We sell air-driven components online to machine builders, who bolt them straight into their lines. We need a compact guide cylinder: an air cylinder with its own guide, whose front plate pushes, lifts or stops work without turning.

1. Volume 8,000 a year; works cost €65 at most.
2. Bore 40 mm, stroke 40 mm (+1.5/0). A 50 mm stroke will follow and should share the costly parts.
3. Filtered, oil-free air at 0.1 to 1.0 MPa; proof pressure 1.5 MPa. Pull at least 450 N at 0.5 MPa.
4. The plate's face carries 165 N sideways (16.8 kg) and 5.7 N·m about the stroke. Speed 500 mm/s empty, 300 mm/s fully loaded.
5. At full stroke that side load lowers the face by 0.2 mm at most. Free turning stays within 0.1° each way.
6. Retracted size within 165 x 135 x 60 mm, with 35 mm at most behind the body. Mass 2.7 kg at most.
7. The body fits existing machines: M6 bolts from above or M8 from below, 22 and 70 mm from its front face and 25 mm either side of the middle; 4 mm dowels 50 mm apart, 46 mm from the front; or sliding M6 hexagon bolts 72 mm apart. At the rear: four M8 on 106 x 40 mm and 4 mm dowels 50 mm apart.
8. Tooling fits four M8 on 104 x 30 mm and two 4 mm dowels 50 mm apart. The retracted face lies 22 mm ahead of the body, its centre 27 mm above the mounting face.
9. R 1/8 air fittings, from the top or from one side.
10. Takes D-Y59 and D-Z7 slide-in position switches (groove 6.4 mm inside, 5.2 mm at the mouth).
11. Indoors, 5 to 60 °C, with no greasing by the customer. Returns are mostly leaks and stiff guides, so nothing may need adjusting on arrival.
12. We are a machine shop and can tap pipe threads parallel only, not taper.

**Design reasoning**

**Loads that size the guide and the stops**

1. **Two cases govern.** The 40 mm bore has 1,257 mm² of area, so it pushes with 628 N at 0.5 MPa and 1,257 N at 1.0 MPa. The guide is worst off at full stroke, when the side load acts 62 mm ahead of the body. The stops are worst off when 16.8 kg of load and about 1.3 kg of moving parts arrive at 300 mm/s: ½ x 18.1 x 0.3² = 0.8 J, with the air still pushing.

**Keeping the plate straight in 60 mm of height**

2. **The cylinder lies between two guide rods, all in one plane.** A cylinder stacked on its guide needs about 46 mm for the walled bore and 31 mm for a bush and its wall. That is 77 mm against a limit of 60. A keyed 16 mm piston rod alone is smaller, but 0.05 mm of play lets it turn 0.05/16 rad, or 0.18°. Rods 86 mm apart with 0.09 mm of play turn 0.09/86 rad, or 0.06°.

3. **Each rod has a bush near each end of the body.** The bushes fill 3 to 18 mm and 60 to 80 mm from the front. Play at the face is 0.045 + 0.09 x 65.5/76 = 0.12 mm, and bending of the 20 mm rods adds about 0.01. One 35 mm bush at the front would give 0.22 mm and miss the target.

4. **The bushes are oil-filled sintered bronze.** With side load and torque together, the worse rod carries 82.5 + 66 = 149 N. Its front bush sees 149 x 132/59.5 = 330 N, or 1.1 MPa over 20 x 15 mm. Ball bushings would run more freely, but they need hardened shafts and cost more. The price aim settles it, and the oil in the bronze suits guides that the customer never greases.

**One body for two strokes**

5. **The body is a 6063-T6 extrusion, 94 x 120 x 54 mm.** Switch grooves, T-slots and flank reliefs come with the section. Milling them from solid would add cutter time to each of 8,000 bodies, while a die is paid for once.

6. **The bore has room for 50 mm of travel, and a 10 mm spacer takes up the rest.** Collar 12, spacer 10, stroke 40, piston with bumpers 22 and head cover 10 add up to 94 mm. The 50 mm version keeps the body, piston, piston rod and head cover. It needs a collar without the spacer's spigot, and longer guide rods.

**Closing the bore and stopping the load**

7. **Retaining rings hold both covers.** Screwed covers need threads in walls that the mounting holes already use. Between a mounting hole and the bore only 1.65 mm is left.

8. **Urethane bumpers stop the piston.** Each stands 2.6 mm proud of its hub, at an estimated 4,300 N/mm. From ½ x 4,300 x x² = 815 + 1,435x N·mm (1,257 N of air and 178 N of weight, pushing down), a full-load stop squeezes it 1.0 mm with 4.4 kN. With the throttle left open at 500 mm/s it is 1.4 mm and 6.1 kN. The ring groove's shoulder then bears about 40 MPa.

9. **The piston rod is 16 mm.** It takes an M8 thread at each end and leaves 1,056 mm² for the pull: 528 N at 0.5 MPa. The piston and a separate magnet holder are bolted to it from behind, so the brittle magnet is never clamped.

**Getting air past the guide bores**

10. **A 2.8 mm passage slants at 50° from each top port to the bore.** It clears the front bush's seat by 3 mm. The rear side port sits 21 mm ahead of its top port to clear a rear mounting thread, and a lengthwise drilling closed by a ball joins the two. At 500 mm/s the air runs at 1,257 x 0.5/6.2, about 100 m/s.

11. **The ports are parallel Rp 1/8.** They take taper R 1/8 fittings with sealant and suit the taps that the shop has.

**Joining three rods to one plate without binding**

12. **The guide rods seat in the plate, and the piston rod floats.** Its M8 bolt has a 9 mm hole, so the rod finds its own centre. If the seats held all three rods, any error in pitch would load the collar and stiffen the stroke.

13. **The plate is C45 steel, 12 mm thick.** At a full-load stop with the plate out, the centre bolt pulls about 3.2 kN (4.4 less the air's push). If the tooling holds only at its outer threads, the plate sees 3,200 x 104/4 N·mm on the 514 mm³ beside the centre counterbore, or 162 MPa at every stroke. That is too much for long life in aluminium.

**Making**

- Body: sawn extrusion; air passages drilled first, so that later cuts remove their burrs; milled, bore honed, hard anodised.
- Collar, spacer, head cover, piston, magnet holder: turned 6061-T6. The collar is hard anodised, as the rod runs in it.
- Piston rod and guide rods: C45 bar, turned, ground, hard chromed, polished.
- Plate: flat bar, milled both sides, nickel plated.
- Bumpers: injection moulded TPU. Plate bolts: cold headed 23MnB4, threads rolled.
- Label: die-cut PET film.
- Bought: four bushes, two retaining rings, rod and piston seals, three O-rings, magnet, M8 x 20 piston bolt, two port plugs, 4 mm ball.

There are no cables. The customer brings two hoses, a five-port valve, throttles, any switches and, for lifting, a check valve.

**Assembly**

1. Press in the ball, then the rear and front bushes, all bushes from the front.
2. Fit the rear O-ring, head cover and ring.
3. Build the piston on its rod and push it in from the front, greased.
4. Press the spacer on the collar, add its seals, slide it over the rod and spring in the ring.
5. Slide in the guide rods with grease between the bushes. Bolt on the plate with the rods retracted, so that the body's own bushes align them.
6. Tighten the centre bolt with a spanner on the rod's flats.
7. Fit the side plugs, test every unit for leaks and free stroke, and stick on the label.

For new rod and piston seals, the plate, front ring and collar come off and the piston draws out. The plate bolts are held with thread locker.

**Check against the brief**

- Cost: not costed; all parts and work must be priced against €65 before release. The extrusion, plain bushes and retaining rings serve it.
- Stroke: not shown yet. Bumpers and ring play add about 0.4 mm at 0.1 MPa and 0.8 mm at 1.0 MPa, inside +1.5/0, but the parts' length tolerances must still be added.
- Shared parts for 50 mm: met.
- Pull: to be tested under side load. It is 528 N before friction, so seals and bushes may take 78 N.
- Lowest pressure: to be tested. At 0.1 MPa the push is 126 N, too little to lift 165 N; the buyer must be asked whether it should.
- Proof pressure: to be tested. The thinnest pressed wall, 1.08 mm at the rear O-ring groove, sees 1.5 x 21.9/1.08 = 30 MPa.
- Side load and torque: met for the bushes, at 1.1 x 0.3 = 0.33 MPa·m/s against about 1.8 for sintered bronze; not shown for the collar. Wear of bushes and collar to be tested.
- Speeds: to be tested.
- Sinking: met, 0.13 mm of 0.2. Free turning: met, 0.06° of 0.1°.
- Size: met, 147 x 120 x 54 mm of 165 x 135 x 60, with 31 mm of 35 behind the body. Mass: met by estimate, 2.4 kg of 2.7.
- Machine and tooling fixings, switch grooves and air fittings: met, drawn to the brief's sizes. Switching by the magnet: to be tested.
- Temperature and life without greasing: to be tested.
- Nothing to adjust: met; the final test guards against leaks and stiff guides.

Weak spots still open:

- The gap behind the plate closes to 10 mm with full force, so the machine must guard it and the data sheet must say so.
- Only air holds the load; it sinks when the supply is dumped. The data sheet, which the buyer has yet to agree, must therefore tell builders who lift with it to fit a pilot-operated check valve with a hand vent at the port whose air bears the load, and to prop the load and let that air out before they loosen a fitting or a ring.
- The piston rod has less play in the collar (0.05 mm) than the guide rods in their bushes, so it can take a share of the side load. That share must be worked out, and the collar bored wider if it is too much.
- A rear bracket needs holes for the guide rods; I must ask the buyer whether existing ones have them.
- Behind the ring grooves the wall thins to 0.75 mm under the middle recesses. Its stress at a stop needs a sum, and perhaps shallower recesses.
- The overhanging guide rods and open top ports could suffer on the way, so each unit needs plastic caps in the ports and a cardboard sleeve over the rods, which aren't in the model yet.

design.py (build123d, millimetres) builds the pieces and their assembly, and ends with product, the parts list, where each made piece names the folder of its shop programs. Its other words: bodies: what moves as one, the first standing still; joins: how the copies of a body hold; joints: a tree, each at 0 in the pose drawn; flexible: thin and springy; stops: copies that meet at the end of a range; order: each copy with the way it comes from, and how far; show: about six seconds of the product at work; stands: false if it is held, hung or bolted down; mounted: what a wall, door or bench holds; carries: the load of its use; yearly: how many are made in a year; spec: the ratings, loads, sizes and flows of such a product; drives: what moves each axis; tools: tool points with their payload.

FILE: design.py
"""Compact guide cylinder with slide bearings: bore 40, stroke 40, drawn retracted.

The body's front face is x = 0 and the plate runs out toward -x. Round pieces are
built about their own z.
"""

import math

from build123d import *


# ---- Main sizes
BORE = 40
STROKE = 40
BODY_L, BODY_W, BODY_H = 94, 120, 54
AXIS_Z = BODY_H / 2
GUIDE_PITCH = 86
GUIDE_YS = (-GUIDE_PITCH / 2, GUIDE_PITCH / 2)
GAP = 10  # between plate and body
EDGE = 0.3  # broken edges
LEAD = 0.5  # lead-in chamfers
TAN30 = math.tan(math.radians(30))
DRILL_POINT = 140

# ---- Threads: diameter, pitch, tap drill
M8 = (8, 1.25, 6.8)
M10 = (10, 1.5, 8.5)
PIPE = (9.728, 0.907, 8.6)
THREAD_MOUTH = 0.4  # countersink beyond the thread's radius

# ---- Extruded section of the body
CORNER_R, SMALL_R = 0.8, 0.4
RECESS_W, RECESS_DEEP = 16, 4
SWITCH_Y, SWITCH_W, SWITCH_MOUTH = 12.8, 6.4, 5.2  # grooves for D-Y59 and D-Z7 auto switches
SWITCH_LIP, SWITCH_FLARE, SWITCH_DEEP = 2, 3, 6
LAND_W, LAND_DROP, LAND_SLOPE = 38, 1, 0.6
TEE_Y, TEE_MOUTH, TEE_W = 36, 6.5, 10.5  # T-slots for M6 hexagon bolts
TEE_LIP, TEE_POCKET, TEE_DEEP = 4, 9.5, 11
FLUTE_Y, FLUTE_FLOOR, FLUTE_W, FLUTE_DEEP = 44.7, 2.3, 3.5, 3.2
FOOT_RISE = 0.5  # the corner posts stand clear of the mounting face
POST_H, POST_SLOPE = 12, 1.5
WAIST_Y = 56.5
PORT_FLANK_R, FAR_FLANK_R = 17, 16.5
CHANNEL_Y, CHANNEL_W, CHANNEL_FLOOR, CHANNEL_DEEP = 40, 18, 12, 8
GUIDE_VOID = 23

# ---- Cylinder bore, with a DIN 472 groove at each end
MOUTH_D = 42
RING_DEPTH, RING_T, RING_GROOVE_W, RING_GROOVE_D = 3, 1.75, 1.85, 44.5
RING_PLAY = 0.15  # lets a ring spring in at any tolerance; air pushes the cover out against it
COVER_DEPTH = RING_DEPTH + RING_T + RING_PLAY  # outer faces of collar flange and head cover
FRONT_SEAT, REAR_SEAT = 7.4, 8  # shoulders, from their ends
REAR_GASKET_X, REAR_GASKET_W, REAR_GASKET_D = 86.8, 1.6, 43.85  # groove in the body
# The front air passage opens into a relief with 30 degree ramps, wider than the free piston seal, so that the seal passes the hole untouched
RELIEF_D, RELIEF_W = 41.4, 3.4
RELIEF_RAMP = (RELIEF_D - BORE) / 2 / TAN30

# ---- Guide bores and their bushes: outside, length, shoulder from the front
# Catalogue bushes of oil-filled sintered bronze, s7 in H7 seats; the pressing mandrel leaves their bores at H7.
# The rear mouth is too narrow for a bush, so both go in from the front, and the smaller passes the larger one's seat.
GUIDE_D = 20
FRONT_BUSH = (28, 15, 18)
REAR_BUSH = (25, 20, 80)
BUSH_RELIEF_D = 26  # lets the rear bush slide up to its seat, and then holds the guide's grease
BUSH_PRESS = 0.04
VENT_R, VENT_DEEP = 3, 1  # notches that vent the guide bores when the rear face is covered

# ---- Mounting faces
MOUNT_XS, MOUNT_PITCH = (22, 70), 50
MOUNT_D, MOUNT_CBORE_D, MOUNT_CBORE_DEEP = 6.7, 11, 7.5  # for ISO 4762 M6 from above
MOUNT_THREAD = 16  # M8 from below, depth
MOUNT_HOLES = [(x, s * MOUNT_PITCH / 2) for x in MOUNT_XS for s in (-1, 1)]
REAR_PATTERN = (106, 40)
REAR_THREAD, REAR_DRILL = 20, 22.5
DOWEL_D, DOWEL_PITCH = 4, 50  # H7, for ISO 2338 pins
DOWEL_DEEP, DOWEL_PILOT_D, DOWEL_PILOT_DEEP = 6, 3.8, 6.6
DOWEL_SLOT_L, DOWEL_SLOT_DEEP = 4.5, 3
DOWEL_X = sum(MOUNT_XS) / 2

# ---- Ports and air passages
TOP_PORT_XS, TOP_PORT_Y = (14, 84), -40
SIDE_PORT_XS, SIDE_PORT_Z = (14, 63), 45
PORT_FULL_THREAD = 7.5  # ISO 7-1 asks room for 7.4 of an R 1/8 fitting
PORT_THREAD = round(PORT_FULL_THREAD + 2 * PIPE[1], 1)  # with the tap's lead of two pitches
TOP_PORT_DEEP = 11
SIDE_PORT_DEEP = 10.7
FEED_D, FEED_SLOPE = 2.8, 50  # from each top port down to the bore
FEED_MOUTH_Y, FEED_L = -41.6, 37  # where its line meets the top face
CROSS_D = 3  # from each side port to the line of the top ports
CROSS_DEEP = BODY_W / 2 + TOP_PORT_Y
GALLERY_D, GALLERY_DEEP = 3.5, 33  # joins the two rear ports
BALL_D, BALL_SEAT_D, BALL_SEAT_DEEP, BALL_DEPTH = 4, 3.95, 3.6, 2.6  # closes the gallery
PLUG_L, PLUG_AF, PLUG_SOCKET, PLUG_SOCKET_MOUTH, PLUG_SUNK = 7, 5, 4, 6, 0.2

# ---- Plate and its bolts
PLATE_T, PLATE_W, PLATE_H = 12, 118, 44
PLATE_X = -GAP - PLATE_T
PLATE_PATTERN = (104, 30)
PLATE_NICKEL = 0.005
PLATE_DOWEL_D = DOWEL_D + 2 * PLATE_NICKEL  # holes and slot before plating, which closes them to 4 H7 for ISO 2338 pins
PLATE_CBORE_D, GUIDE_CBORE_DEEP, CENTRE_CBORE_DEEP = 22.6, 7, 8
GUIDE_HOLE_D, CENTRE_HOLE_D = 11, 9  # the centre bolt floats, so that the piston rod finds its own place
ROD_SEAT_DEEP = 2.5  # pilots the rod; its play of 0.06 to 0.08 lets the bushes set the pitch
GUIDE_HEAD_D, GUIDE_HEAD_H, GUIDE_HEAD_R = 19, 6, 0.8
GUIDE_SOCKET_AF, GUIDE_SOCKET_DEEP, GUIDE_SOCKET_MOUTH = 8, 4.2, 9.4
CENTRE_FLANGE_D, CENTRE_FLANGE_T, CENTRE_HEAD_AF, CENTRE_HEAD_H = 20, 2, 12, 6
GUIDE_BOLT_L, CENTRE_BOLT_L = 20, 18
BOLT_NECK = 2  # unthreaded under the head
BOLT_POINT, BOLT_FILLET = 0.8, 0.5

# ---- Rods, before 0.015 of chrome. Chromed and polished, the piston rod runs with 0.05 in the anodised collar,
# and the guide rods with 0.07 to 0.09 in their bushes, which lets the plate turn 0.06 degrees each way at most
GUIDE_ROD_D = GUIDE_D - 0.1
GUIDE_OVERHANG, GUIDE_NOSE = 31, 1.7
GUIDE_ROD_X = -GAP - ROD_SEAT_DEEP
GUIDE_ROD_L = BODY_L + GUIDE_OVERHANG - GUIDE_ROD_X
GUIDE_ROD_THREAD, GUIDE_ROD_DRILL = 20, 24
ROD_D = 16
PISTON_ROD_D = ROD_D - 0.1
ROD_NOSE = 2  # 30 degree lead-in for the rod seal
ROD_AF, ROD_FLAT_L, ROD_FLAT_ANGLE = 14, 7, 50  # the flats run out at 30 degrees, which spares the seal's lip
ROD_THREAD, ROD_DRILL = 17, 20  # both ends

# ---- Collar, spacer and head cover
COVER_D = MOUTH_D - 0.1  # centres collar and head cover; 0.05 or more of play is left after anodising
COVER_LEAD = 0.4  # 30 degree lead-in for the rear gasket
COLLAR_PILOT_D, COLLAR_PILOT_END, COLLAR_L = BORE - 0.2, 11, 14
COLLAR_X, COLLAR_BOSS_D = 1, 28
HUB_D = 35  # the stop faces of spacer and head cover leave a ring of room at each air passage
COLLAR_FLANGE = (COVER_DEPTH - COLLAR_X, FRONT_SEAT - COLLAR_X)
COLLAR_GASKET_Z, COLLAR_GASKET_W, COLLAR_GASKET_D = 7.9, 2, 37.6  # on the pilot, so that the gasket passes the ring groove untouched
ROD_SEAL_Z, ROD_SEAL_GROOVE_W, ROD_SEAL_D, ROD_SEAL_L = 1.5, 4.5, 22, 4
SPACER_L, SPACER_BORE = 10, 20  # cuts the 50 mm body down to this stroke
SPIGOT_D = SPACER_BORE + 0.04  # the spacer is pressed on it
SPIGOT_BORE, BEARING_END = 17, 11.5  # the rod's bearing ends short of the press fit
BEARING_LEAD = (SPIGOT_BORE - ROD_D) / 2 / TAN30
SPACER_X = COLLAR_X + COLLAR_PILOT_END
HEAD_COVER_T = REAR_SEAT - COVER_DEPTH
HEAD_HUB_H, HEAD_RECESS_D, HEAD_RECESS_DEEP = 2, 16, 1.2  # clears the piston bolt

# ---- Piston
PISTON_D, PISTON_T = BORE - 0.2, 7
SEAL_GROOVE_Z, SEAL_GROOVE_W, SEAL_GROOVE_D = 2, 3, 32
# Bumpers of 90 Shore A urethane, 4300 N/mm. The full payload, pushed down at 1.0 MPa and 300 mm/s (0.8 J), squeezes one 1.0 with 4.4 kN;
# with a throttle left open (500 mm/s, 2.3 J), 1.4 with 6.1 kN. Metal would meet at 2.6.
BUMPER_D, BUMPER_T, BUMPER_LIP = 34, 4.5, 0.9
BUMPER_SLOT_W, BUMPER_SLOT_DEEP, BUMPER_SLOTS = 2, 1, 4
BUTTON_D, BUTTON_H, BUTTON_NECK_D, BUTTON_NECK_W = 20, 1.9, 18.8, 1  # a bumper snaps over it
ROD_ENTRY = 1  # the rod's end, behind the piston's front face
PISTON_GASKET_D, PISTON_GASKET_DEEP = 12.2, 1.15
PISTON_HOLE_D = 8.4
PILOT_D, PILOT_DEEP, PILOT_PLAY = 20, 2, 0.05
MAGNET_D, MAGNET_BORE, MAGNET_T, MAGNET_PLAY = 38, 28, 4, 0.25  # the bolt clamps through the pilot, never through the magnet
HOLDER_D, HOLDER_L, HOLDER_FLOOR, HOLDER_CBORE_D = 39, 8, 2.5, 14
PISTON_BOLT_L, PISTON_BOLT_HEAD_D, PISTON_BOLT_AF = 20, 13, 6
PISTON_X = SPACER_X + SPACER_L + STROKE + BUMPER_T
HOLDER_X = PISTON_X + PISTON_T - PILOT_DEEP
PISTON_ROD_L = GAP + PISTON_X + ROD_ENTRY

# ---- O-rings: bore, cord; each is squeezed by about a fifth
COLLAR_GASKET, COVER_GASKET, PISTON_GASKET = (37.5, 1.5), (41.5, 1.2), (9, 1.5)

# ---- Retaining ring, DIN 472 42 x 1.75, as it sits in its groove
RING_BACK_W, RING_END_W, RING_BLEND_R = 4.1, 2.4, 4
RING_EYE_R, RING_EYE_ANGLE, RING_EYE_D, RING_LUG_R, RING_GAP_ANGLE = 19.1, 28, 2.5, 2.75, 19

# ---- Rating label
LABEL_L, LABEL_W, LABEL_T, LABEL_R = 16, 26, 0.1, 1
LABEL_AT = (45.5, -42.5)


# ---- Helpers
HANGING = (Align.CENTER, Align.CENTER, Align.MAX)


def half_section(*points):
    """A turned piece's outline, as (diameter, z) corners."""
    with BuildSketch(Plane.XZ) as section:
        Polygon(*[(d / 2, z) for d, z in points], align=None)
    return section.sketch


def groove_section(d0, d1, z0, z1):
    return half_section((d0, z0), (d1, z0), (d1, z1), (d0, z1))


def rims(part, *places):
    """The round edges of a turned piece at (diameter, z)."""
    return [e for e in part.edges().filter_by(GeomType.CIRCLE) for d, z in places
            if abs(2 * e.radius - d) < 1e-4 and abs(e.arc_center.Z - z) < 1e-4]


def point_length(d):
    return d / 2 / math.tan(math.radians(DRILL_POINT / 2))


def drilled_hole(d, deep):
    """A blind hole that ends in the drill's point, at the current locations."""
    Hole(d / 2, deep)
    with Locations((0, 0, -deep)):
        Cone(0, d / 2, point_length(d), align=HANGING, mode=Mode.SUBTRACT)


def chamfered_hole(d, deep, lead=EDGE):
    Hole(d / 2, deep)
    Cone(d / 2, d / 2 + lead, lead, align=HANGING, mode=Mode.SUBTRACT)


def tapped_hole(thread, deep, drill_deep=None):
    chamfered_hole(thread[0], deep, THREAD_MOUTH)
    if drill_deep:
        drilled_hole(thread[2], drill_deep)


def dowel_slot(face, d=DOWEL_D):
    """Widens the far dowel hole along the line of the two, so that both pins go in."""
    with BuildSketch(face) as slot:
        SlotCenterToCenter(DOWEL_SLOT_L - DOWEL_D, d)
    extrude(slot.sketch, -DOWEL_SLOT_DEEP, dir=face.z_dir, mode=Mode.SUBTRACT)


def hex_socket(af, deep, mouth, z, rotation=90):
    """With a 120 degree countersink that leads the key in."""
    extrude(hexagon(af, z, rotation), -deep, mode=Mode.SUBTRACT)
    with Locations((0, 0, z)):
        Cone(0, mouth / 2, mouth / 2 * TAN30, align=HANGING, mode=Mode.SUBTRACT)


def hexagon(af, z, rotation=90):
    with BuildSketch(Plane.XY.offset(z)) as sketch:
        RegularPolygon(af / 2, 6, major_radius=False, rotation=rotation)
    return sketch.sketch


def o_ring(bore, cord):
    with BuildPart() as ring:
        Torus((bore + cord) / 2, cord / 2)
    return ring.part


# ---- Body
def body_section():
    """The extrusion's outline across the rods, as (y, z)."""
    side, rod_y = BODY_W / 2, GUIDE_PITCH / 2
    switch_wall = [(SWITCH_MOUTH / 2, LAND_DROP), (SWITCH_MOUTH / 2, SWITCH_LIP), (SWITCH_W / 2, SWITCH_FLARE), (SWITCH_W / 2, SWITCH_DEEP)]
    tee_wall = [(TEE_MOUTH / 2, 0), (TEE_MOUTH / 2, TEE_LIP), (TEE_W / 2, TEE_LIP), (TEE_W / 2, TEE_POCKET), (TEE_MOUTH / 2, TEE_POCKET), (TEE_MOUTH / 2, TEE_DEEP)]
    channel_wall = [(CHANNEL_W / 2, BODY_H), (CHANNEL_FLOOR / 2, BODY_H - CHANNEL_DEEP)]

    def groove(y, wall):
        return [(y - w, z) for w, z in wall] + [(y + w, z) for w, z in reversed(wall)]

    def mirrored(points):
        return [(-y, z) for y, z in reversed(points)]

    def rise(radius):
        return math.sqrt(radius**2 - (WAIST_Y - rod_y) ** 2)

    middle = [(RECESS_W / 2, RECESS_DEEP), (RECESS_W / 2, LAND_DROP), *groove(SWITCH_Y, switch_wall), (LAND_W / 2 - LAND_SLOPE, LAND_DROP), (LAND_W / 2, 0)]
    flute = [(FLUTE_Y, 0), (FLUTE_Y, FLUTE_DEEP), (FLUTE_Y + FLUTE_FLOOR, FLUTE_DEEP), (FLUTE_Y + FLUTE_W, FOOT_RISE)]
    post = [(side, FOOT_RISE), (side, POST_H), (WAIST_Y, POST_H + POST_SLOPE)]
    under = middle + groove(TEE_Y, tee_wall) + flute + post
    over = [(y, BODY_H - z) for y, z in middle]
    far_post = [(WAIST_Y, BODY_H - POST_H - POST_SLOPE), (side, BODY_H - POST_H), (side, BODY_H)]
    port_low, port_high = (-WAIST_Y, AXIS_Z - rise(PORT_FLANK_R)), (-side, AXIS_Z)
    far_low, far_high = (WAIST_Y, AXIS_Z - rise(FAR_FLANK_R)), (WAIST_Y, AXIS_Z + rise(FAR_FLANK_R))

    with BuildSketch() as section:
        with BuildLine():
            Polyline(port_low, *mirrored(under), *under, far_low)
            ThreePointArc(far_low, (rod_y + FAR_FLANK_R, AXIS_Z), far_high)
            Polyline(far_high, *far_post, *groove(CHANNEL_Y, channel_wall)[::-1], *over[::-1], *mirrored(over)[::-1], (-side, BODY_H), port_high)
            RadiusArc(port_high, port_low, -PORT_FLANK_R)
        make_face()
        corners = [v for v in section.vertices() if math.dist((v.X, v.Y), port_high) > 0.01]
        outer = [v for v in corners if abs(v.X) > side - 0.01 and abs(v.Y - AXIS_Z) > AXIS_Z - 1]
        small = [(v.X, v.Y) for v in corners if v not in outer]
        fillet(outer, CORNER_R)
        fillet([v for v in section.vertices() if any(math.dist((v.X, v.Y), p) < 0.01 for p in small)], SMALL_R)
    return section.sketch


FEED_WAY = (0, math.cos(math.radians(FEED_SLOPE)), -math.sin(math.radians(FEED_SLOPE)))


def make_body():
    front = Plane((0, 0, AXIS_Z), x_dir=(0, 1, 0), z_dir=(-1, 0, 0))
    rear = Plane((BODY_L, 0, AXIS_Z), x_dir=(0, 1, 0), z_dir=(1, 0, 0))
    top = Plane.XY.offset(BODY_H)
    under = Plane((DOWEL_X, 0, 0), x_dir=(0, 1, 0), z_dir=(0, 0, -1))
    flank = Plane((0, -BODY_W / 2, SIDE_PORT_Z), x_dir=(1, 0, 0), z_dir=(0, -1, 0))
    with BuildPart() as body:
        extrude(Plane.YZ * body_section(), BODY_L, dir=(1, 0, 0))

        # Cylinder bore, cover seats, lead-in for piston seal and collar gasket, grooves
        with Locations(front):
            Hole(BORE / 2)
            chamfered_hole(MOUTH_D, FRONT_SEAT)
            with Locations((0, 0, -FRONT_SEAT)):
                Cone(BORE / 2, BORE / 2 + LEAD, LEAD / TAN30, align=HANGING, mode=Mode.SUBTRACT)
        with Locations(rear):
            chamfered_hole(MOUTH_D, REAR_SEAT)
        for x, w, d in ((RING_DEPTH, RING_GROOVE_W, RING_GROOVE_D),
                        (BODY_L - RING_DEPTH - RING_GROOVE_W, RING_GROOVE_W, RING_GROOVE_D),
                        (REAR_GASKET_X, REAR_GASKET_W, REAR_GASKET_D)):
            with Locations((x + w / 2, 0, AXIS_Z)):
                Cylinder(d / 2, w, rotation=(0, 90, 0), mode=Mode.SUBTRACT)

        # Relief at the front air passage
        with BuildSketch(Plane.XZ) as relief:
            with Locations((TOP_PORT_XS[0], AXIS_Z)):
                half = [(RELIEF_W / 2 + RELIEF_RAMP, 0), (RELIEF_W / 2 + RELIEF_RAMP, BORE / 2), (RELIEF_W / 2, RELIEF_D / 2)]
                Polygon(*half, *[(-x, r) for x, r in reversed(half)], align=None)
        revolve(relief.sketch, Axis((0, 0, AXIS_Z), (1, 0, 0)), mode=Mode.SUBTRACT)

        # Stepped guide bores and their vents
        with Locations(front), GridLocations(GUIDE_PITCH, 0, 2, 1):
            Hole(GUIDE_VOID / 2)
            Hole(REAR_BUSH[0] / 2, REAR_BUSH[2])
            Hole(BUSH_RELIEF_D / 2, REAR_BUSH[2] - REAR_BUSH[1])
            with Locations((0, 0, REAR_BUSH[1] - REAR_BUSH[2])):
                Cone(REAR_BUSH[0] / 2, REAR_BUSH[0] / 2 + EDGE, EDGE / TAN30, align=HANGING, mode=Mode.SUBTRACT)
            chamfered_hole(FRONT_BUSH[0], FRONT_BUSH[2])
        with Locations(*[(BODY_L + VENT_R - VENT_DEEP, s * BODY_W / 2, AXIS_Z) for s in (-1, 1)]):
            Cylinder(VENT_R, BODY_W - GUIDE_PITCH, rotation=(90, 0, 0), mode=Mode.SUBTRACT)

        # Mounting holes and dowel holes
        with Locations(top), Locations(*MOUNT_HOLES):
            CounterBoreHole(MOUNT_D / 2, MOUNT_CBORE_D / 2, MOUNT_CBORE_DEEP)
        with Locations(under), GridLocations(MOUNT_PITCH, MOUNT_XS[1] - MOUNT_XS[0], 2, 2):
            tapped_hole(M8, MOUNT_THREAD)
        with Locations(rear), GridLocations(*REAR_PATTERN, 2, 2):
            tapped_hole(M8, REAR_THREAD, REAR_DRILL)
        for face in (under, rear):
            with Locations(face), GridLocations(DOWEL_PITCH, 0, 2, 1):
                chamfered_hole(DOWEL_D, DOWEL_DEEP)
                drilled_hole(DOWEL_PILOT_D, DOWEL_PILOT_DEEP)
            far = face.shift_origin(face.origin + Vector(0, DOWEL_PITCH / 2, 0))
            dowel_slot(far)
            with Locations(far), GridLocations(DOWEL_SLOT_L - DOWEL_D, 0, 2, 1):
                Cone(0, DOWEL_D / 2 + EDGE, DOWEL_D / 2 + EDGE, align=HANGING, mode=Mode.SUBTRACT)

        # Ports and air passages
        with Locations(top), Locations(*[(x, TOP_PORT_Y) for x in TOP_PORT_XS]):
            tapped_hole(PIPE, PORT_THREAD)
            Hole(PIPE[2] / 2, TOP_PORT_DEEP)
        with Locations(flank), Locations(*[(x, 0) for x in SIDE_PORT_XS]):
            tapped_hole(PIPE, PORT_THREAD)
            Hole(PIPE[2] / 2, SIDE_PORT_DEEP)
            drilled_hole(CROSS_D, CROSS_DEEP)
        with Locations(rear), Locations((TOP_PORT_Y, SIDE_PORT_Z - AXIS_Z)):
            drilled_hole(GALLERY_D, GALLERY_DEEP)
            chamfered_hole(BALL_SEAT_D, BALL_SEAT_DEEP)
        with Locations(*[Plane((x, FEED_MOUTH_Y, BODY_H), z_dir=-Vector(FEED_WAY)) for x in TOP_PORT_XS]):
            Hole(FEED_D / 2, FEED_L)
    return body.part


def make_bush(size):
    with BuildPart() as bush:
        revolve(groove_section(GUIDE_D, size[0] + BUSH_PRESS, 0, size[1]), Axis.Z)
        chamfer(bush.edges().filter_by(GeomType.CIRCLE), LEAD)
    return bush.part


def make_front_bush():
    return make_bush(FRONT_BUSH)


def make_rear_bush():
    return make_bush(REAR_BUSH)


# ---- Ends of the bore
def make_collar():
    front, back = COLLAR_FLANGE
    gasket = (COLLAR_GASKET_Z, COLLAR_GASKET_Z + COLLAR_GASKET_W)
    seal = (ROD_SEAL_Z, ROD_SEAL_Z + ROD_SEAL_GROOVE_W)
    with BuildPart() as collar:
        revolve(half_section((ROD_D, 0), (COLLAR_BOSS_D, 0), (COLLAR_BOSS_D, front), (COVER_D, front), (COVER_D, back),
                             (COLLAR_PILOT_D, back), (COLLAR_PILOT_D, COLLAR_PILOT_END), (SPIGOT_D, COLLAR_PILOT_END), (SPIGOT_D, COLLAR_L),
                             (SPIGOT_BORE, COLLAR_L), (SPIGOT_BORE, BEARING_END + BEARING_LEAD), (ROD_D, BEARING_END)), Axis.Z)
        chamfer(rims(collar, (COLLAR_BOSS_D, 0)), LEAD)
        chamfer(rims(collar, (ROD_D, 0), (COVER_D, front), (COLLAR_PILOT_D, COLLAR_PILOT_END), (SPIGOT_D, COLLAR_L), (SPIGOT_BORE, COLLAR_L)), EDGE)
        chamfer(rims(collar, (COVER_D, back)), EDGE)  # clears the corner radius of the seat, so that the flange goes home and leaves the ring its room
        revolve(groove_section(COLLAR_GASKET_D, MOUTH_D, *gasket), Axis.Z, mode=Mode.SUBTRACT)
        revolve(groove_section(0, ROD_SEAL_D, *seal), Axis.Z, mode=Mode.SUBTRACT)
    return collar.part


def make_spacer():
    """Alike at both ends."""
    with BuildPart() as spacer:
        revolve(groove_section(SPACER_BORE, HUB_D, 0, SPACER_L), Axis.Z)
        chamfer(rims(spacer, (SPACER_BORE, 0), (SPACER_BORE, SPACER_L)), LEAD)
        chamfer(rims(spacer, (HUB_D, 0), (HUB_D, SPACER_L)), EDGE)
    return spacer.part


def make_head_cover():
    floor = HEAD_RECESS_DEEP - HEAD_HUB_H
    with BuildPart() as cover:
        revolve(half_section((0, floor), (HEAD_RECESS_D, floor), (HEAD_RECESS_D, -HEAD_HUB_H), (HUB_D, -HEAD_HUB_H), (HUB_D, 0),
                             (COVER_D - 2 * COVER_LEAD, 0), (COVER_D, COVER_LEAD / TAN30), (COVER_D, HEAD_COVER_T), (0, HEAD_COVER_T)), Axis.Z)
        chamfer(rims(cover, (COVER_D, HEAD_COVER_T), (HUB_D, -HEAD_HUB_H)), EDGE)
    return cover.part


def make_retaining_ring():
    """The gap lies toward -x; the ring is widest opposite it."""
    outer = RING_GROOVE_D / 2
    shift = (RING_BACK_W - RING_END_W) / 2
    eyes = [Vector(-RING_EYE_R, 0).rotate(Axis.Z, s * RING_EYE_ANGLE) for s in (-1, 1)]
    gap = [Vector(-2 * outer, 0).rotate(Axis.Z, s * RING_GAP_ANGLE) for s in (-1, 1)]
    with BuildPart() as ring:
        with BuildSketch() as outline:
            Circle(outer)
            with Locations((-shift, 0)):
                Circle(outer - RING_BACK_W + shift, mode=Mode.SUBTRACT)
            with Locations(*eyes):
                Circle(RING_LUG_R)
                Circle(RING_EYE_D / 2, mode=Mode.SUBTRACT)
            Polygon((0, 0), *gap, align=None, mode=Mode.SUBTRACT)
            lug_roots = [v for v in outline.vertices() for eye in eyes if abs((Vector(v) - eye).length - RING_LUG_R) < 1e-4 and abs(v.Y) > abs(eye.Y)]
            fillet(lug_roots, RING_BLEND_R)
        extrude(amount=RING_T)
    return ring.part


# ---- Piston
def button(z, way):
    """Outline of the hub that holds a bumper, from the face at z outward."""
    neck, tip = z + way * BUTTON_NECK_W, z + way * BUTTON_H
    return [(BUTTON_NECK_D, z), (BUTTON_NECK_D, neck), (BUTTON_D, neck), (BUTTON_D, tip)]


def make_piston():
    pocket, pilot = ROD_ENTRY + PISTON_GASKET_DEEP, PISTON_T - PILOT_DEEP
    with BuildPart() as piston:
        revolve(half_section((PISTON_D, 0), *button(0, -1), (ROD_D, -BUTTON_H), (ROD_D, ROD_ENTRY), (PISTON_GASKET_D, ROD_ENTRY), (PISTON_GASKET_D, pocket),
                             (PISTON_HOLE_D, pocket), (PISTON_HOLE_D, pilot), (PILOT_D, pilot), (PILOT_D, PISTON_T), (PISTON_D, PISTON_T)), Axis.Z)
        chamfer(rims(piston, (PISTON_D, 0), (PISTON_D, PISTON_T)), LEAD)
        chamfer(rims(piston, (BUTTON_D, -BUTTON_H), (ROD_D, -BUTTON_H), (PILOT_D, PISTON_T)), EDGE)
        revolve(groove_section(SEAL_GROOVE_D, BORE, SEAL_GROOVE_Z, SEAL_GROOVE_Z + SEAL_GROOVE_W), Axis.Z, mode=Mode.SUBTRACT)
    return piston.part


HOLDER_PILOT_D, HOLDER_SEAT_D = PILOT_D - PILOT_PLAY, MAGNET_BORE - MAGNET_PLAY
HOLDER_STEP = PILOT_DEEP + MAGNET_PLAY
HOLDER_FLANGE = HOLDER_STEP + MAGNET_T


def make_magnet_holder():
    tip = HOLDER_L + BUTTON_H
    with BuildPart() as holder:
        revolve(half_section((PISTON_HOLE_D, 0), (HOLDER_PILOT_D, 0), (HOLDER_PILOT_D, HOLDER_STEP), (HOLDER_SEAT_D, HOLDER_STEP),
                             (HOLDER_SEAT_D, HOLDER_FLANGE), (HOLDER_D, HOLDER_FLANGE), (HOLDER_D, HOLDER_L), *button(HOLDER_L, 1),
                             (HOLDER_CBORE_D, tip), (HOLDER_CBORE_D, HOLDER_FLOOR), (PISTON_HOLE_D, HOLDER_FLOOR)), Axis.Z)
        chamfer(rims(holder, (HOLDER_PILOT_D, 0), (HOLDER_SEAT_D, HOLDER_STEP), (HOLDER_D, HOLDER_L), (BUTTON_D, tip), (HOLDER_CBORE_D, tip)), EDGE)
    return holder.part


def make_bumper():
    """z = 0 lies on the piston. The slots let air in while the bumper is on its stop."""
    lip_d, clear_d, draft = BUTTON_NECK_D - 0.2, BUTTON_D + 0.2, 0.1
    with BuildPart() as bumper:
        revolve(half_section((lip_d, 0), (BUMPER_D, 0), (BUMPER_D - 2 * draft, BUMPER_T), (clear_d + draft, BUMPER_T), (clear_d, BUMPER_LIP), (lip_d + draft, BUMPER_LIP)), Axis.Z)
        with BuildSketch(Plane.XY.offset(BUMPER_T)):
            with PolarLocations(BUMPER_D / 2, BUMPER_SLOTS):
                Rectangle(BUMPER_D / 2, BUMPER_SLOT_W)
        extrude(amount=-BUMPER_SLOT_DEEP, mode=Mode.SUBTRACT)
    return bumper.part


def make_piston_rod():
    nose_d = PISTON_ROD_D - 2 * ROD_NOSE * TAN30
    with BuildPart() as rod:
        revolve(half_section((0, 0), (nose_d, 0), (PISTON_ROD_D, ROD_NOSE), (PISTON_ROD_D, PISTON_ROD_L), (0, PISTON_ROD_L)), Axis.Z)
        chamfer(rims(rod, (PISTON_ROD_D, PISTON_ROD_L)), LEAD)
        with Locations(-Plane.XY, Plane.XY.offset(PISTON_ROD_L)):
            tapped_hole(M8, ROD_THREAD, ROD_DRILL)
        with BuildSketch(Plane.YZ):
            Polygon((ROD_AF / 2, 0), (ROD_D / 2, 0), (ROD_D / 2, ROD_FLAT_L + (ROD_D - ROD_AF) / 2 / TAN30), (ROD_AF / 2, ROD_FLAT_L), align=None)
            mirror(about=Plane.YZ)
        extrude(amount=ROD_D / 2, both=True, mode=Mode.SUBTRACT)
    return rod.part


def make_magnet():
    with BuildPart() as magnet:
        revolve(groove_section(MAGNET_BORE, MAGNET_D, 0, MAGNET_T), Axis.Z)
        chamfer(magnet.edges().filter_by(GeomType.CIRCLE), EDGE)
    return magnet.part


def make_piston_seal():
    """Drawn free: a broad foot, a slim waist and a round crown that stands 0.5 into the bore's wall; without the ribs on its flanks"""
    foot_w, foot_h, waist, height = 2.7, 1.2, 1.6, 4.5
    root = SEAL_GROOVE_D / 2
    with BuildPart() as seal:
        with BuildSketch(Plane.XZ):
            with Locations((root, 0)):
                Rectangle(foot_h, foot_w, align=(Align.MIN, Align.CENTER))
            with Locations((root + height / 2, 0)):
                SlotOverall(height, waist)
        revolve(axis=Axis.Z)
    return seal.part


def make_rod_seal():
    """Drawn free: the two lips open toward the pressure and stand into rod and groove."""
    heel, flare, lip, valley = 0.2, 0.7, 1.4, 2.3
    with BuildPart() as seal:
        revolve(half_section((ROD_D + heel, 0), (ROD_SEAL_D - heel, 0), (ROD_SEAL_D - heel, valley), (ROD_SEAL_D + flare, ROD_SEAL_L),
                             (ROD_SEAL_D + flare - lip, ROD_SEAL_L), ((ROD_D + ROD_SEAL_D) / 2, valley), (ROD_D - flare + lip, ROD_SEAL_L),
                             (ROD_D - flare, ROD_SEAL_L), (ROD_D + heel, valley)), Axis.Z)
    return seal.part


def make_piston_bolt():
    with BuildPart() as bolt:
        revolve(half_section((0, -PISTON_BOLT_L), (M8[0], -PISTON_BOLT_L), (M8[0], 0), (PISTON_BOLT_HEAD_D, 0), (PISTON_BOLT_HEAD_D, M8[0]), (0, M8[0])), Axis.Z)
        chamfer(rims(bolt, (M8[0], -PISTON_BOLT_L), (PISTON_BOLT_HEAD_D, M8[0])), LEAD)
        extrude(hexagon(PISTON_BOLT_AF, M8[0]), -M8[0] / 2, mode=Mode.SUBTRACT)
    return bolt.part


# ---- Guide
def make_plate():
    """x runs across the cylinder; z = 0 is the tooling face and z = PLATE_T looks at the body."""
    face, back = Plane(x_dir=(1, 0, 0), origin=(0, 0, 0), z_dir=(0, 0, -1)), Plane.XY.offset(PLATE_T)
    with BuildPart() as plate:
        with BuildSketch():
            Rectangle(PLATE_W, PLATE_H)
        extrude(amount=PLATE_T)
        chamfer(plate.edges().filter_by(Axis.Z), EDGE)
        chamfer(plate.edges().filter_by(Plane.XY), EDGE)
        with Locations(face):
            Hole(CENTRE_HOLE_D / 2)
            chamfered_hole(PLATE_CBORE_D, CENTRE_CBORE_DEEP)
            with GridLocations(GUIDE_PITCH, 0, 2, 1):
                Hole(GUIDE_HOLE_D / 2)
                chamfered_hole(PLATE_CBORE_D, GUIDE_CBORE_DEEP)
        with Locations(back), GridLocations(GUIDE_PITCH, 0, 2, 1):
            chamfered_hole(GUIDE_D, ROD_SEAT_DEEP)
        with Locations(face, back):
            with GridLocations(*PLATE_PATTERN, 2, 2):
                tapped_hole(M8, PLATE_T)
            with GridLocations(DOWEL_PITCH, 0, 2, 1):
                Hole(PLATE_DOWEL_D / 2)
        dowel_slot(face.shift_origin((DOWEL_PITCH / 2, 0, 0)), PLATE_DOWEL_D)
    return plate.part


def make_guide_rod():
    nose_d = GUIDE_ROD_D - 2 * GUIDE_NOSE * TAN30
    with BuildPart() as rod:
        revolve(half_section((0, 0), (GUIDE_ROD_D, 0), (GUIDE_ROD_D, GUIDE_ROD_L - GUIDE_NOSE), (nose_d, GUIDE_ROD_L), (0, GUIDE_ROD_L)), Axis.Z)
        chamfer(rims(rod, (GUIDE_ROD_D, 0)), LEAD)
        with Locations(-Plane.XY):
            tapped_hole(M10, GUIDE_ROD_THREAD, GUIDE_ROD_DRILL)
    return rod.part


def blank_d(thread):
    """The shank's diameter before its thread is rolled."""
    return round(thread[0] - 0.65 * thread[1], 2)


def shank(thread, length):
    """Outline of a rolled shank, from its point up to the head at z = 0."""
    d, neck = thread[0], blank_d(thread)
    return [(0, -length), (d - 2 * BOLT_POINT, -length), (d, BOLT_POINT - length), (d, -BOLT_NECK), (neck, -BOLT_NECK), (neck, 0)]


def make_guide_bolt():
    with BuildPart() as bolt:
        revolve(half_section(*shank(M10, GUIDE_BOLT_L), (GUIDE_HEAD_D, 0), (GUIDE_HEAD_D, GUIDE_HEAD_H), (0, GUIDE_HEAD_H)), Axis.Z)
        fillet(rims(bolt, (blank_d(M10), 0)), BOLT_FILLET)
        chamfer(rims(bolt, (GUIDE_HEAD_D, 0)), EDGE)
        fillet(rims(bolt, (GUIDE_HEAD_D, GUIDE_HEAD_H)), GUIDE_HEAD_R)
        hex_socket(GUIDE_SOCKET_AF, GUIDE_SOCKET_DEEP, GUIDE_SOCKET_MOUTH, GUIDE_HEAD_H, 0)
    return bolt.part


def make_centre_bolt():
    with BuildPart() as bolt:
        revolve(half_section(*shank(M8, CENTRE_BOLT_L), (CENTRE_FLANGE_D, 0), (CENTRE_FLANGE_D, CENTRE_FLANGE_T), (0, CENTRE_FLANGE_T)), Axis.Z)
        fillet(rims(bolt, (blank_d(M8), 0)), BOLT_FILLET)
        chamfer(rims(bolt, (CENTRE_FLANGE_D, 0), (CENTRE_FLANGE_D, CENTRE_FLANGE_T)), EDGE)
        extrude(hexagon(CENTRE_HEAD_AF, CENTRE_FLANGE_T, 0), CENTRE_HEAD_H - CENTRE_FLANGE_T)
    return bolt.part


# ---- Small parts
def make_port_plug():
    """Flush R 1/8 plug, drawn without its 1:16 taper"""
    with BuildPart() as plug:
        revolve(groove_section(0, PIPE[0], -PLUG_L, 0), Axis.Z)
        chamfer(plug.edges().filter_by(GeomType.CIRCLE), LEAD)
        hex_socket(PLUG_AF, PLUG_SOCKET, PLUG_SOCKET_MOUTH, 0)
    return plug.part


def make_collar_gasket():
    return o_ring(*COLLAR_GASKET)


def make_cover_gasket():
    return o_ring(*COVER_GASKET)


def make_piston_gasket():
    return o_ring(*PISTON_GASKET)


def make_passage_ball():
    with BuildPart() as ball:
        Sphere(BALL_D / 2)
    return ball.part


def make_label():
    with BuildPart() as label:
        with BuildSketch():
            RectangleRounded(LABEL_L, LABEL_W, LABEL_R)
        extrude(amount=LABEL_T)
    return label.part


def rearward(x, y=0, turn=0):
    """On a rod's axis, with the piece's z toward the rear."""
    return Location((x, y, AXIS_Z), (0, 90, turn))


def forward(x, y=0, turn=0):
    return Location((x, y, AXIS_Z), (0, -90, turn))

if __name__ == "__main__":
    front_bush, rear_bush, ring, bumper = make_front_bush(), make_rear_bush(), make_retaining_ring(), make_bumper()
    guide_rod, guide_bolt, plug = make_guide_rod(), make_guide_bolt(), make_port_plug()
    assembly = Compound(children=[
        Location((0, 0, 0)) * make_body(),  # Body-1
        *[rearward(FRONT_BUSH[2] - FRONT_BUSH[1], y) * front_bush for y in GUIDE_YS],  # Front bush
        *[rearward(REAR_BUSH[2] - REAR_BUSH[1], y) * rear_bush for y in GUIDE_YS],  # Rear bush
        rearward(COLLAR_X) * make_collar(),  # Collar-1
        rearward(COLLAR_X + ROD_SEAL_Z) * make_rod_seal(),  # Rod seal-1
        rearward(COLLAR_X + COLLAR_GASKET_Z + COLLAR_GASKET_W / 2) * make_collar_gasket(),  # Collar gasket-1
        rearward(SPACER_X) * make_spacer(),  # Spacer-1
        rearward(BODY_L - REAR_SEAT) * make_head_cover(),  # Head cover-1
        rearward(REAR_GASKET_X + REAR_GASKET_W / 2) * make_cover_gasket(),  # Cover gasket-1
        rearward(RING_DEPTH, turn=180) * ring,  # Retaining ring-1
        rearward(BODY_L - RING_DEPTH - RING_T, turn=6) * ring,  # Retaining ring-2
        *[Location((x, PLUG_SUNK - BODY_W / 2, SIDE_PORT_Z), (90, 0, 90)) * plug for x in SIDE_PORT_XS],  # Port plug
        Location((BODY_L - BALL_DEPTH, TOP_PORT_Y, SIDE_PORT_Z)) * make_passage_ball(),  # Passage ball-1
        Location((*LABEL_AT, BODY_H)) * make_label(),  # Label-1
        rearward(PISTON_X) * make_piston(),  # Piston-1
        rearward(PISTON_X + SEAL_GROOVE_Z + SEAL_GROOVE_W / 2) * make_piston_seal(),  # Piston seal-1
        rearward(PISTON_X + ROD_ENTRY + PISTON_GASKET_DEEP / 2) * make_piston_gasket(),  # Piston gasket-1
        rearward(HOLDER_X + HOLDER_STEP - MAGNET_PLAY / 2) * make_magnet(),  # Magnet-1
        rearward(HOLDER_X) * make_magnet_holder(),  # Magnet holder-1
        rearward(HOLDER_X + HOLDER_FLOOR) * make_piston_bolt(),  # Piston bolt-1
        forward(PISTON_X) * bumper,  # Bumper-1
        rearward(HOLDER_X + HOLDER_L) * bumper,  # Bumper-2
        rearward(-GAP, turn=ROD_FLAT_ANGLE) * make_piston_rod(),  # Piston rod-1
        rearward(PLATE_X, turn=90) * make_plate(),  # Plate-1
        *[rearward(GUIDE_ROD_X, y) * guide_rod for y in GUIDE_YS],  # Guide rod
        *[forward(PLATE_X + GUIDE_CBORE_DEEP, y, turn=90) * guide_bolt for y in GUIDE_YS],  # Guide bolt
        forward(PLATE_X + CENTRE_CBORE_DEEP, turn=90) * make_centre_bolt(),  # Centre bolt-1
    ])


def thread_entry(thread, male, z0, z1):
    return {"male": male, "d": thread[0], "pitch": thread[1], "from": [0, 0, z0], "to": [0, 0, z1]}


FRONT, REAR = [-1, 0, 0], [1, 0, 0]
PISTON_AREA = math.pi * BORE**2 / 4
USUAL_MPA, MOST_MPA = 0.5, 1.0
SIDE_LOAD, PLATE_TORQUE = 165, 5700  # N, N mm
LOAD_RATIO = 0.7  # of the theoretical force, for moving loads
BUSH = "oil-impregnated sintered bronze plain bush {} x {} x {}"

product = {
    "name": "Compact guide cylinder, bore 40, stroke 40",
    "yearly": 8000,
    "pieces": {
        "Body": {"folder": "body", "material": "aluminium 6063-T6", "finish": "anodised aluminium"},
        "Collar": {"folder": "collar", "material": "aluminium 6061-T6", "finish": "anodised aluminium"},
        "Spacer": {"folder": "spacer", "material": "aluminium 6061-T6", "finish": "aluminium"},
        "Head cover": {"folder": "head_cover", "material": "aluminium 6061-T6", "finish": "aluminium"},
        "Piston": {"folder": "piston", "material": "aluminium 6061-T6", "finish": "aluminium"},
        "Magnet holder": {"folder": "magnet_holder", "material": "aluminium 6061-T6", "finish": "aluminium"},
        "Bumper": {"folder": "bumper", "material": "TPU", "finish": "black rubber"},
        "Piston rod": {"folder": "piston_rod", "material": "steel C45", "finish": "chrome",
                       "threads": [thread_entry(M8, False, 0, ROD_THREAD), thread_entry(M8, False, PISTON_ROD_L, PISTON_ROD_L - ROD_THREAD)]},
        "Plate": {"folder": "plate", "material": "steel C45", "finish": "nickel"},
        "Guide rod": {"folder": "guide_rod", "material": "steel C45", "finish": "chrome", "threads": [thread_entry(M10, False, 0, GUIDE_ROD_THREAD)]},
        "Guide bolt": {"folder": "guide_bolt", "material": "bolt steel 23MnB4", "finish": "nickel", "threads": [thread_entry(M10, True, -BOLT_NECK, -GUIDE_BOLT_L)]},
        "Centre bolt": {"folder": "centre_bolt", "material": "bolt steel 23MnB4", "finish": "nickel", "threads": [thread_entry(M8, True, -BOLT_NECK, -CENTRE_BOLT_L)]},
        "Label": {"folder": "label", "material": "PET", "finish": "#d4d4d6 plastic"},
        "Front bush": {"bought": BUSH.format(GUIDE_D, *FRONT_BUSH), "material": "sintered bronze", "finish": "bronze"},
        "Rear bush": {"bought": BUSH.format(GUIDE_D, *REAR_BUSH), "material": "sintered bronze", "finish": "bronze"},
        "Retaining ring": {"bought": "internal circlip DIN 472 42 x 1.75", "material": "spring steel", "finish": "blackened steel", "flexible": True},
        "Rod seal": {"bought": "pneumatic U-cup rod seal 16 x 22 x 4 NBR", "material": "rubber NBR", "finish": "black rubber"},
        "Piston seal": {"bought": "double-acting pneumatic piston seal 40 x 32 x 2.7 NBR", "material": "rubber NBR", "finish": "black rubber"},
        "Collar gasket": {"bought": "ORING {}x{}".format(*COLLAR_GASKET), "material": "rubber NBR"},
        "Cover gasket": {"bought": "ORING {}x{}".format(*COVER_GASKET), "material": "rubber NBR"},
        "Piston gasket": {"bought": "ORING {}x{}".format(*PISTON_GASKET), "material": "rubber NBR"},
        "Magnet": {"bought": "ring magnet 38 x 28 x 4, bonded ferrite", "material": "ferrite", "finish": "dark grey plastic", "grams": 7.5},
        "Piston bolt": {"bought": "ISO4762 M8x20"},
        "Port plug": {"bought": "flush hexagon socket taper plug R 1/8 x 7, sealant coated", "material": "steel", "finish": "nickel", "threads": [thread_entry(PIPE, True, 0, -PLUG_L)]},
        "Passage ball": {"bought": "BALL 4", "material": "stainless steel 420"},
    },
    "bodies": {
        "housing": ["Body-1"],
        "slide": ["Plate-1", "Guide rod-1", "Guide rod-2", "Guide bolt-1", "Guide bolt-2", "Centre bolt-1", "Piston rod-1", "Piston-1", "Piston seal-1",
                  "Piston gasket-1", "Magnet-1", "Magnet holder-1", "Piston bolt-1", "Bumper-1", "Bumper-2"],
    },
    "joins": [
        *[[f"{bush} bush-{n}", "Body-1", "press"] for bush in ("Front", "Rear") for n in (1, 2)],
        *[[f"Retaining ring-{n}", "Body-1", "snap"] for n in (1, 2)],
        ["Passage ball-1", "Body-1", "press"],
        ["Spacer-1", "Collar-1", "press"],
        ["Bumper-1", "Piston-1", "snap"],
        ["Bumper-2", "Magnet holder-1", "snap"],
        ["Label-1", "Body-1", "glue"],
        # Thread locker; the M8 bolts take 12 N m and the M10 bolts 22 N m
        ["Piston bolt-1", "Piston rod-1", "glue"],
        ["Centre bolt-1", "Piston rod-1", "glue"],
        *[[f"Guide bolt-{n}", f"Guide rod-{n}", "glue"] for n in (1, 2)],
    ],
    # Under air the covers seat on their rings and the bumpers give, which adds 0.4 to 0.9 to the stroke: 40 +1.5/0.
    # The gap behind the plate closes to about 10 with full force: the machine that takes the cylinder guards it.
    "joints": [{"name": "stroke", "type": "slide", "on": "housing", "moves": "slide", "at": [0, 0, AXIS_Z], "axis": FRONT, "range": [0, STROKE]}],
    "stops": [
        {"joint": "stroke", "at": 0, "between": ["Bumper-2", "Head cover-1"]},
        {"joint": "stroke", "at": STROKE, "between": ["Bumper-1", "Spacer-1"]},
    ],
    # Supply: air at 0.1 to 1.0 MPa from a five-port valve outside. The rear port drives the plate out, the front port draws it back.
    # There are no rails, boards or cables; the magnet works auto switches that the user slides into the grooves.
    # The speed is without load; throttles outside hold the full payload to 300 mm/s.
    # The forces are those of the push at 0.5 and 1.0 MPa; the pull is 528 and 1056 N
    "drives": [{"joint": "stroke", "by": ["Body-1", "Piston-1"], "rated": round(PISTON_AREA * USUAL_MPA), "peak": round(PISTON_AREA * MOST_MPA), "speed": 500, "brake": False}],
    "tools": [{"on": "Plate-1", "at": [PLATE_X, 0, AXIS_Z], "payload_kg": round(SIDE_LOAD / 9.81, 1)}],
    "carries": [{"on": ["Plate-1"], "newtons": SIDE_LOAD}],
    "stands": False,
    "mounted": ["Body-1"],
    # Greased for life with grade 2 lithium soap grease, so that the air needs no oil
    "order": [
        {"put": ["Body-1"]},  # washed, its passages blown through
        {"put": ["Passage ball-1"], "from": REAR, "travel": 10},
        {"put": ["Rear bush-1", "Rear bush-2"], "from": FRONT, "travel": 85},
        {"put": ["Front bush-1", "Front bush-2"], "from": FRONT, "travel": 25},
        {"put": ["Cover gasket-1"], "from": REAR, "travel": 15},  # greased, which keeps it in its groove
        {"put": ["Head cover-1"], "from": REAR, "travel": 15},
        {"put": ["Retaining ring-2"], "from": REAR, "travel": 10},
        {"group": "piston", "steps": [
            {"put": ["Piston-1"]},
            {"put": ["Piston seal-1"], "from": FRONT, "travel": 15},  # its groove filled with grease
            {"put": ["Bumper-1"], "from": FRONT, "travel": 10},
            {"put": ["Piston gasket-1"], "from": FRONT, "travel": 10},
            {"put": ["Piston rod-1"], "from": FRONT, "travel": 15},
            {"put": ["Magnet-1"], "from": REAR, "travel": 10},
            {"put": ["Magnet holder-1"], "from": REAR, "travel": 15},
            {"put": ["Piston bolt-1"], "from": REAR, "travel": 35},
            {"put": ["Bumper-2"], "from": REAR, "travel": 10},
        ]},
        {"put": ["@piston"], "from": FRONT, "travel": 90},  # with 3 g of grease on bore, relief and rod
        {"group": "collar", "steps": [
            {"put": ["Collar-1"]},
            {"put": ["Spacer-1"], "from": REAR, "travel": 10},
            {"put": ["Rod seal-1"], "from": FRONT, "travel": 10},  # its hollow and the rod's bearing filled with grease
            {"put": ["Collar gasket-1"], "from": REAR, "travel": 15},
        ]},
        {"put": ["@collar"], "from": FRONT, "travel": 40},
        {"put": ["Retaining ring-1"], "from": FRONT, "travel": 20},
        # The guide is bolted up in its own body, retracted, so that the bushes set the rods parallel and to pitch.
        # Padded grippers hold the rods by their overhang until the bolts are snug; from there a rod's end face holds more than its thread drags.
        {"put": ["Guide rod-1", "Guide rod-2"], "from": FRONT, "travel": 130},  # with 2 g of grease between each pair of bushes
        {"put": ["Plate-1"], "from": FRONT, "travel": 10},
        {"put": ["Guide bolt-1", "Guide bolt-2"], "from": FRONT, "travel": 35},
        {"put": ["Centre bolt-1"], "from": FRONT, "travel": 35},  # with the piston retracted and a spanner on the rod's flats
        {"put": ["Port plug-1", "Port plug-2"], "from": [0, -1, 0], "travel": 15},
        {"put": ["Label-1"], "from": [0, 0, 1], "travel": 10},
    ],
    "show": [
        {"move": {"stroke": STROKE}, "seconds": 1.5},
        {"move": {"stroke": STROKE}, "seconds": 0.5},
        {"move": {"stroke": 0}, "seconds": 1.5},
        {"move": {"stroke": STROKE}, "seconds": 1.2},
        {"move": {"stroke": 0}, "seconds": 1.3},
    ],
    "spec": {
        "size": [BODY_L + GUIDE_OVERHANG - PLATE_X, BODY_W, BODY_H],
        "grams": 2400,
        "work": [{"drive": "stroke", "by": "fluid", "out": "stroke", "travel": STROKE, "newtons": round(LOAD_RATIO * PISTON_AREA * USUAL_MPA), "rated": round(PISTON_AREA * USUAL_MPA)}],
        "mates": [["Body-1", "Rp1/8"], ["Body-1", "M8"], ["Plate-1", "M8"]],
        "loads": [
            {"in": "Body-1", "bar": 10 * MOST_MPA},
            {"on": "Plate-1", "newtons": SIDE_LOAD, "way": [0, 0, -1], "at": [PLATE_X, 0, AXIS_Z]},
            {"on": "Plate-1", "newtons": round(PLATE_TORQUE / (PLATE_W / 2)), "way": [0, 0, -1], "at": [PLATE_X, PLATE_W / 2, AXIS_Z]},
        ],
        "flows": [
            {"of": "air", "bar": 10 * MOST_MPA, "in": [TOP_PORT_XS[0], TOP_PORT_Y, BODY_H - 2], "out": [PISTON_X / 2, 0, AXIS_Z + HUB_D / 2], "bore": 2.5},
            {"of": "air", "bar": 10 * MOST_MPA, "in": [TOP_PORT_XS[1], TOP_PORT_Y, BODY_H - 2], "out": [TOP_PORT_XS[1], -(BORE + HUB_D) / 4, AXIS_Z], "bore": 2.5},
            *[{"of": "air", "bar": 10 * MOST_MPA, "in": [top, TOP_PORT_Y, BODY_H - 2], "out": [side, PORT_THREAD - BODY_W / 2, SIDE_PORT_Z], "bore": 2.5}
              for top, side in zip(TOP_PORT_XS, SIDE_PORT_XS)],
        ],
    },
}
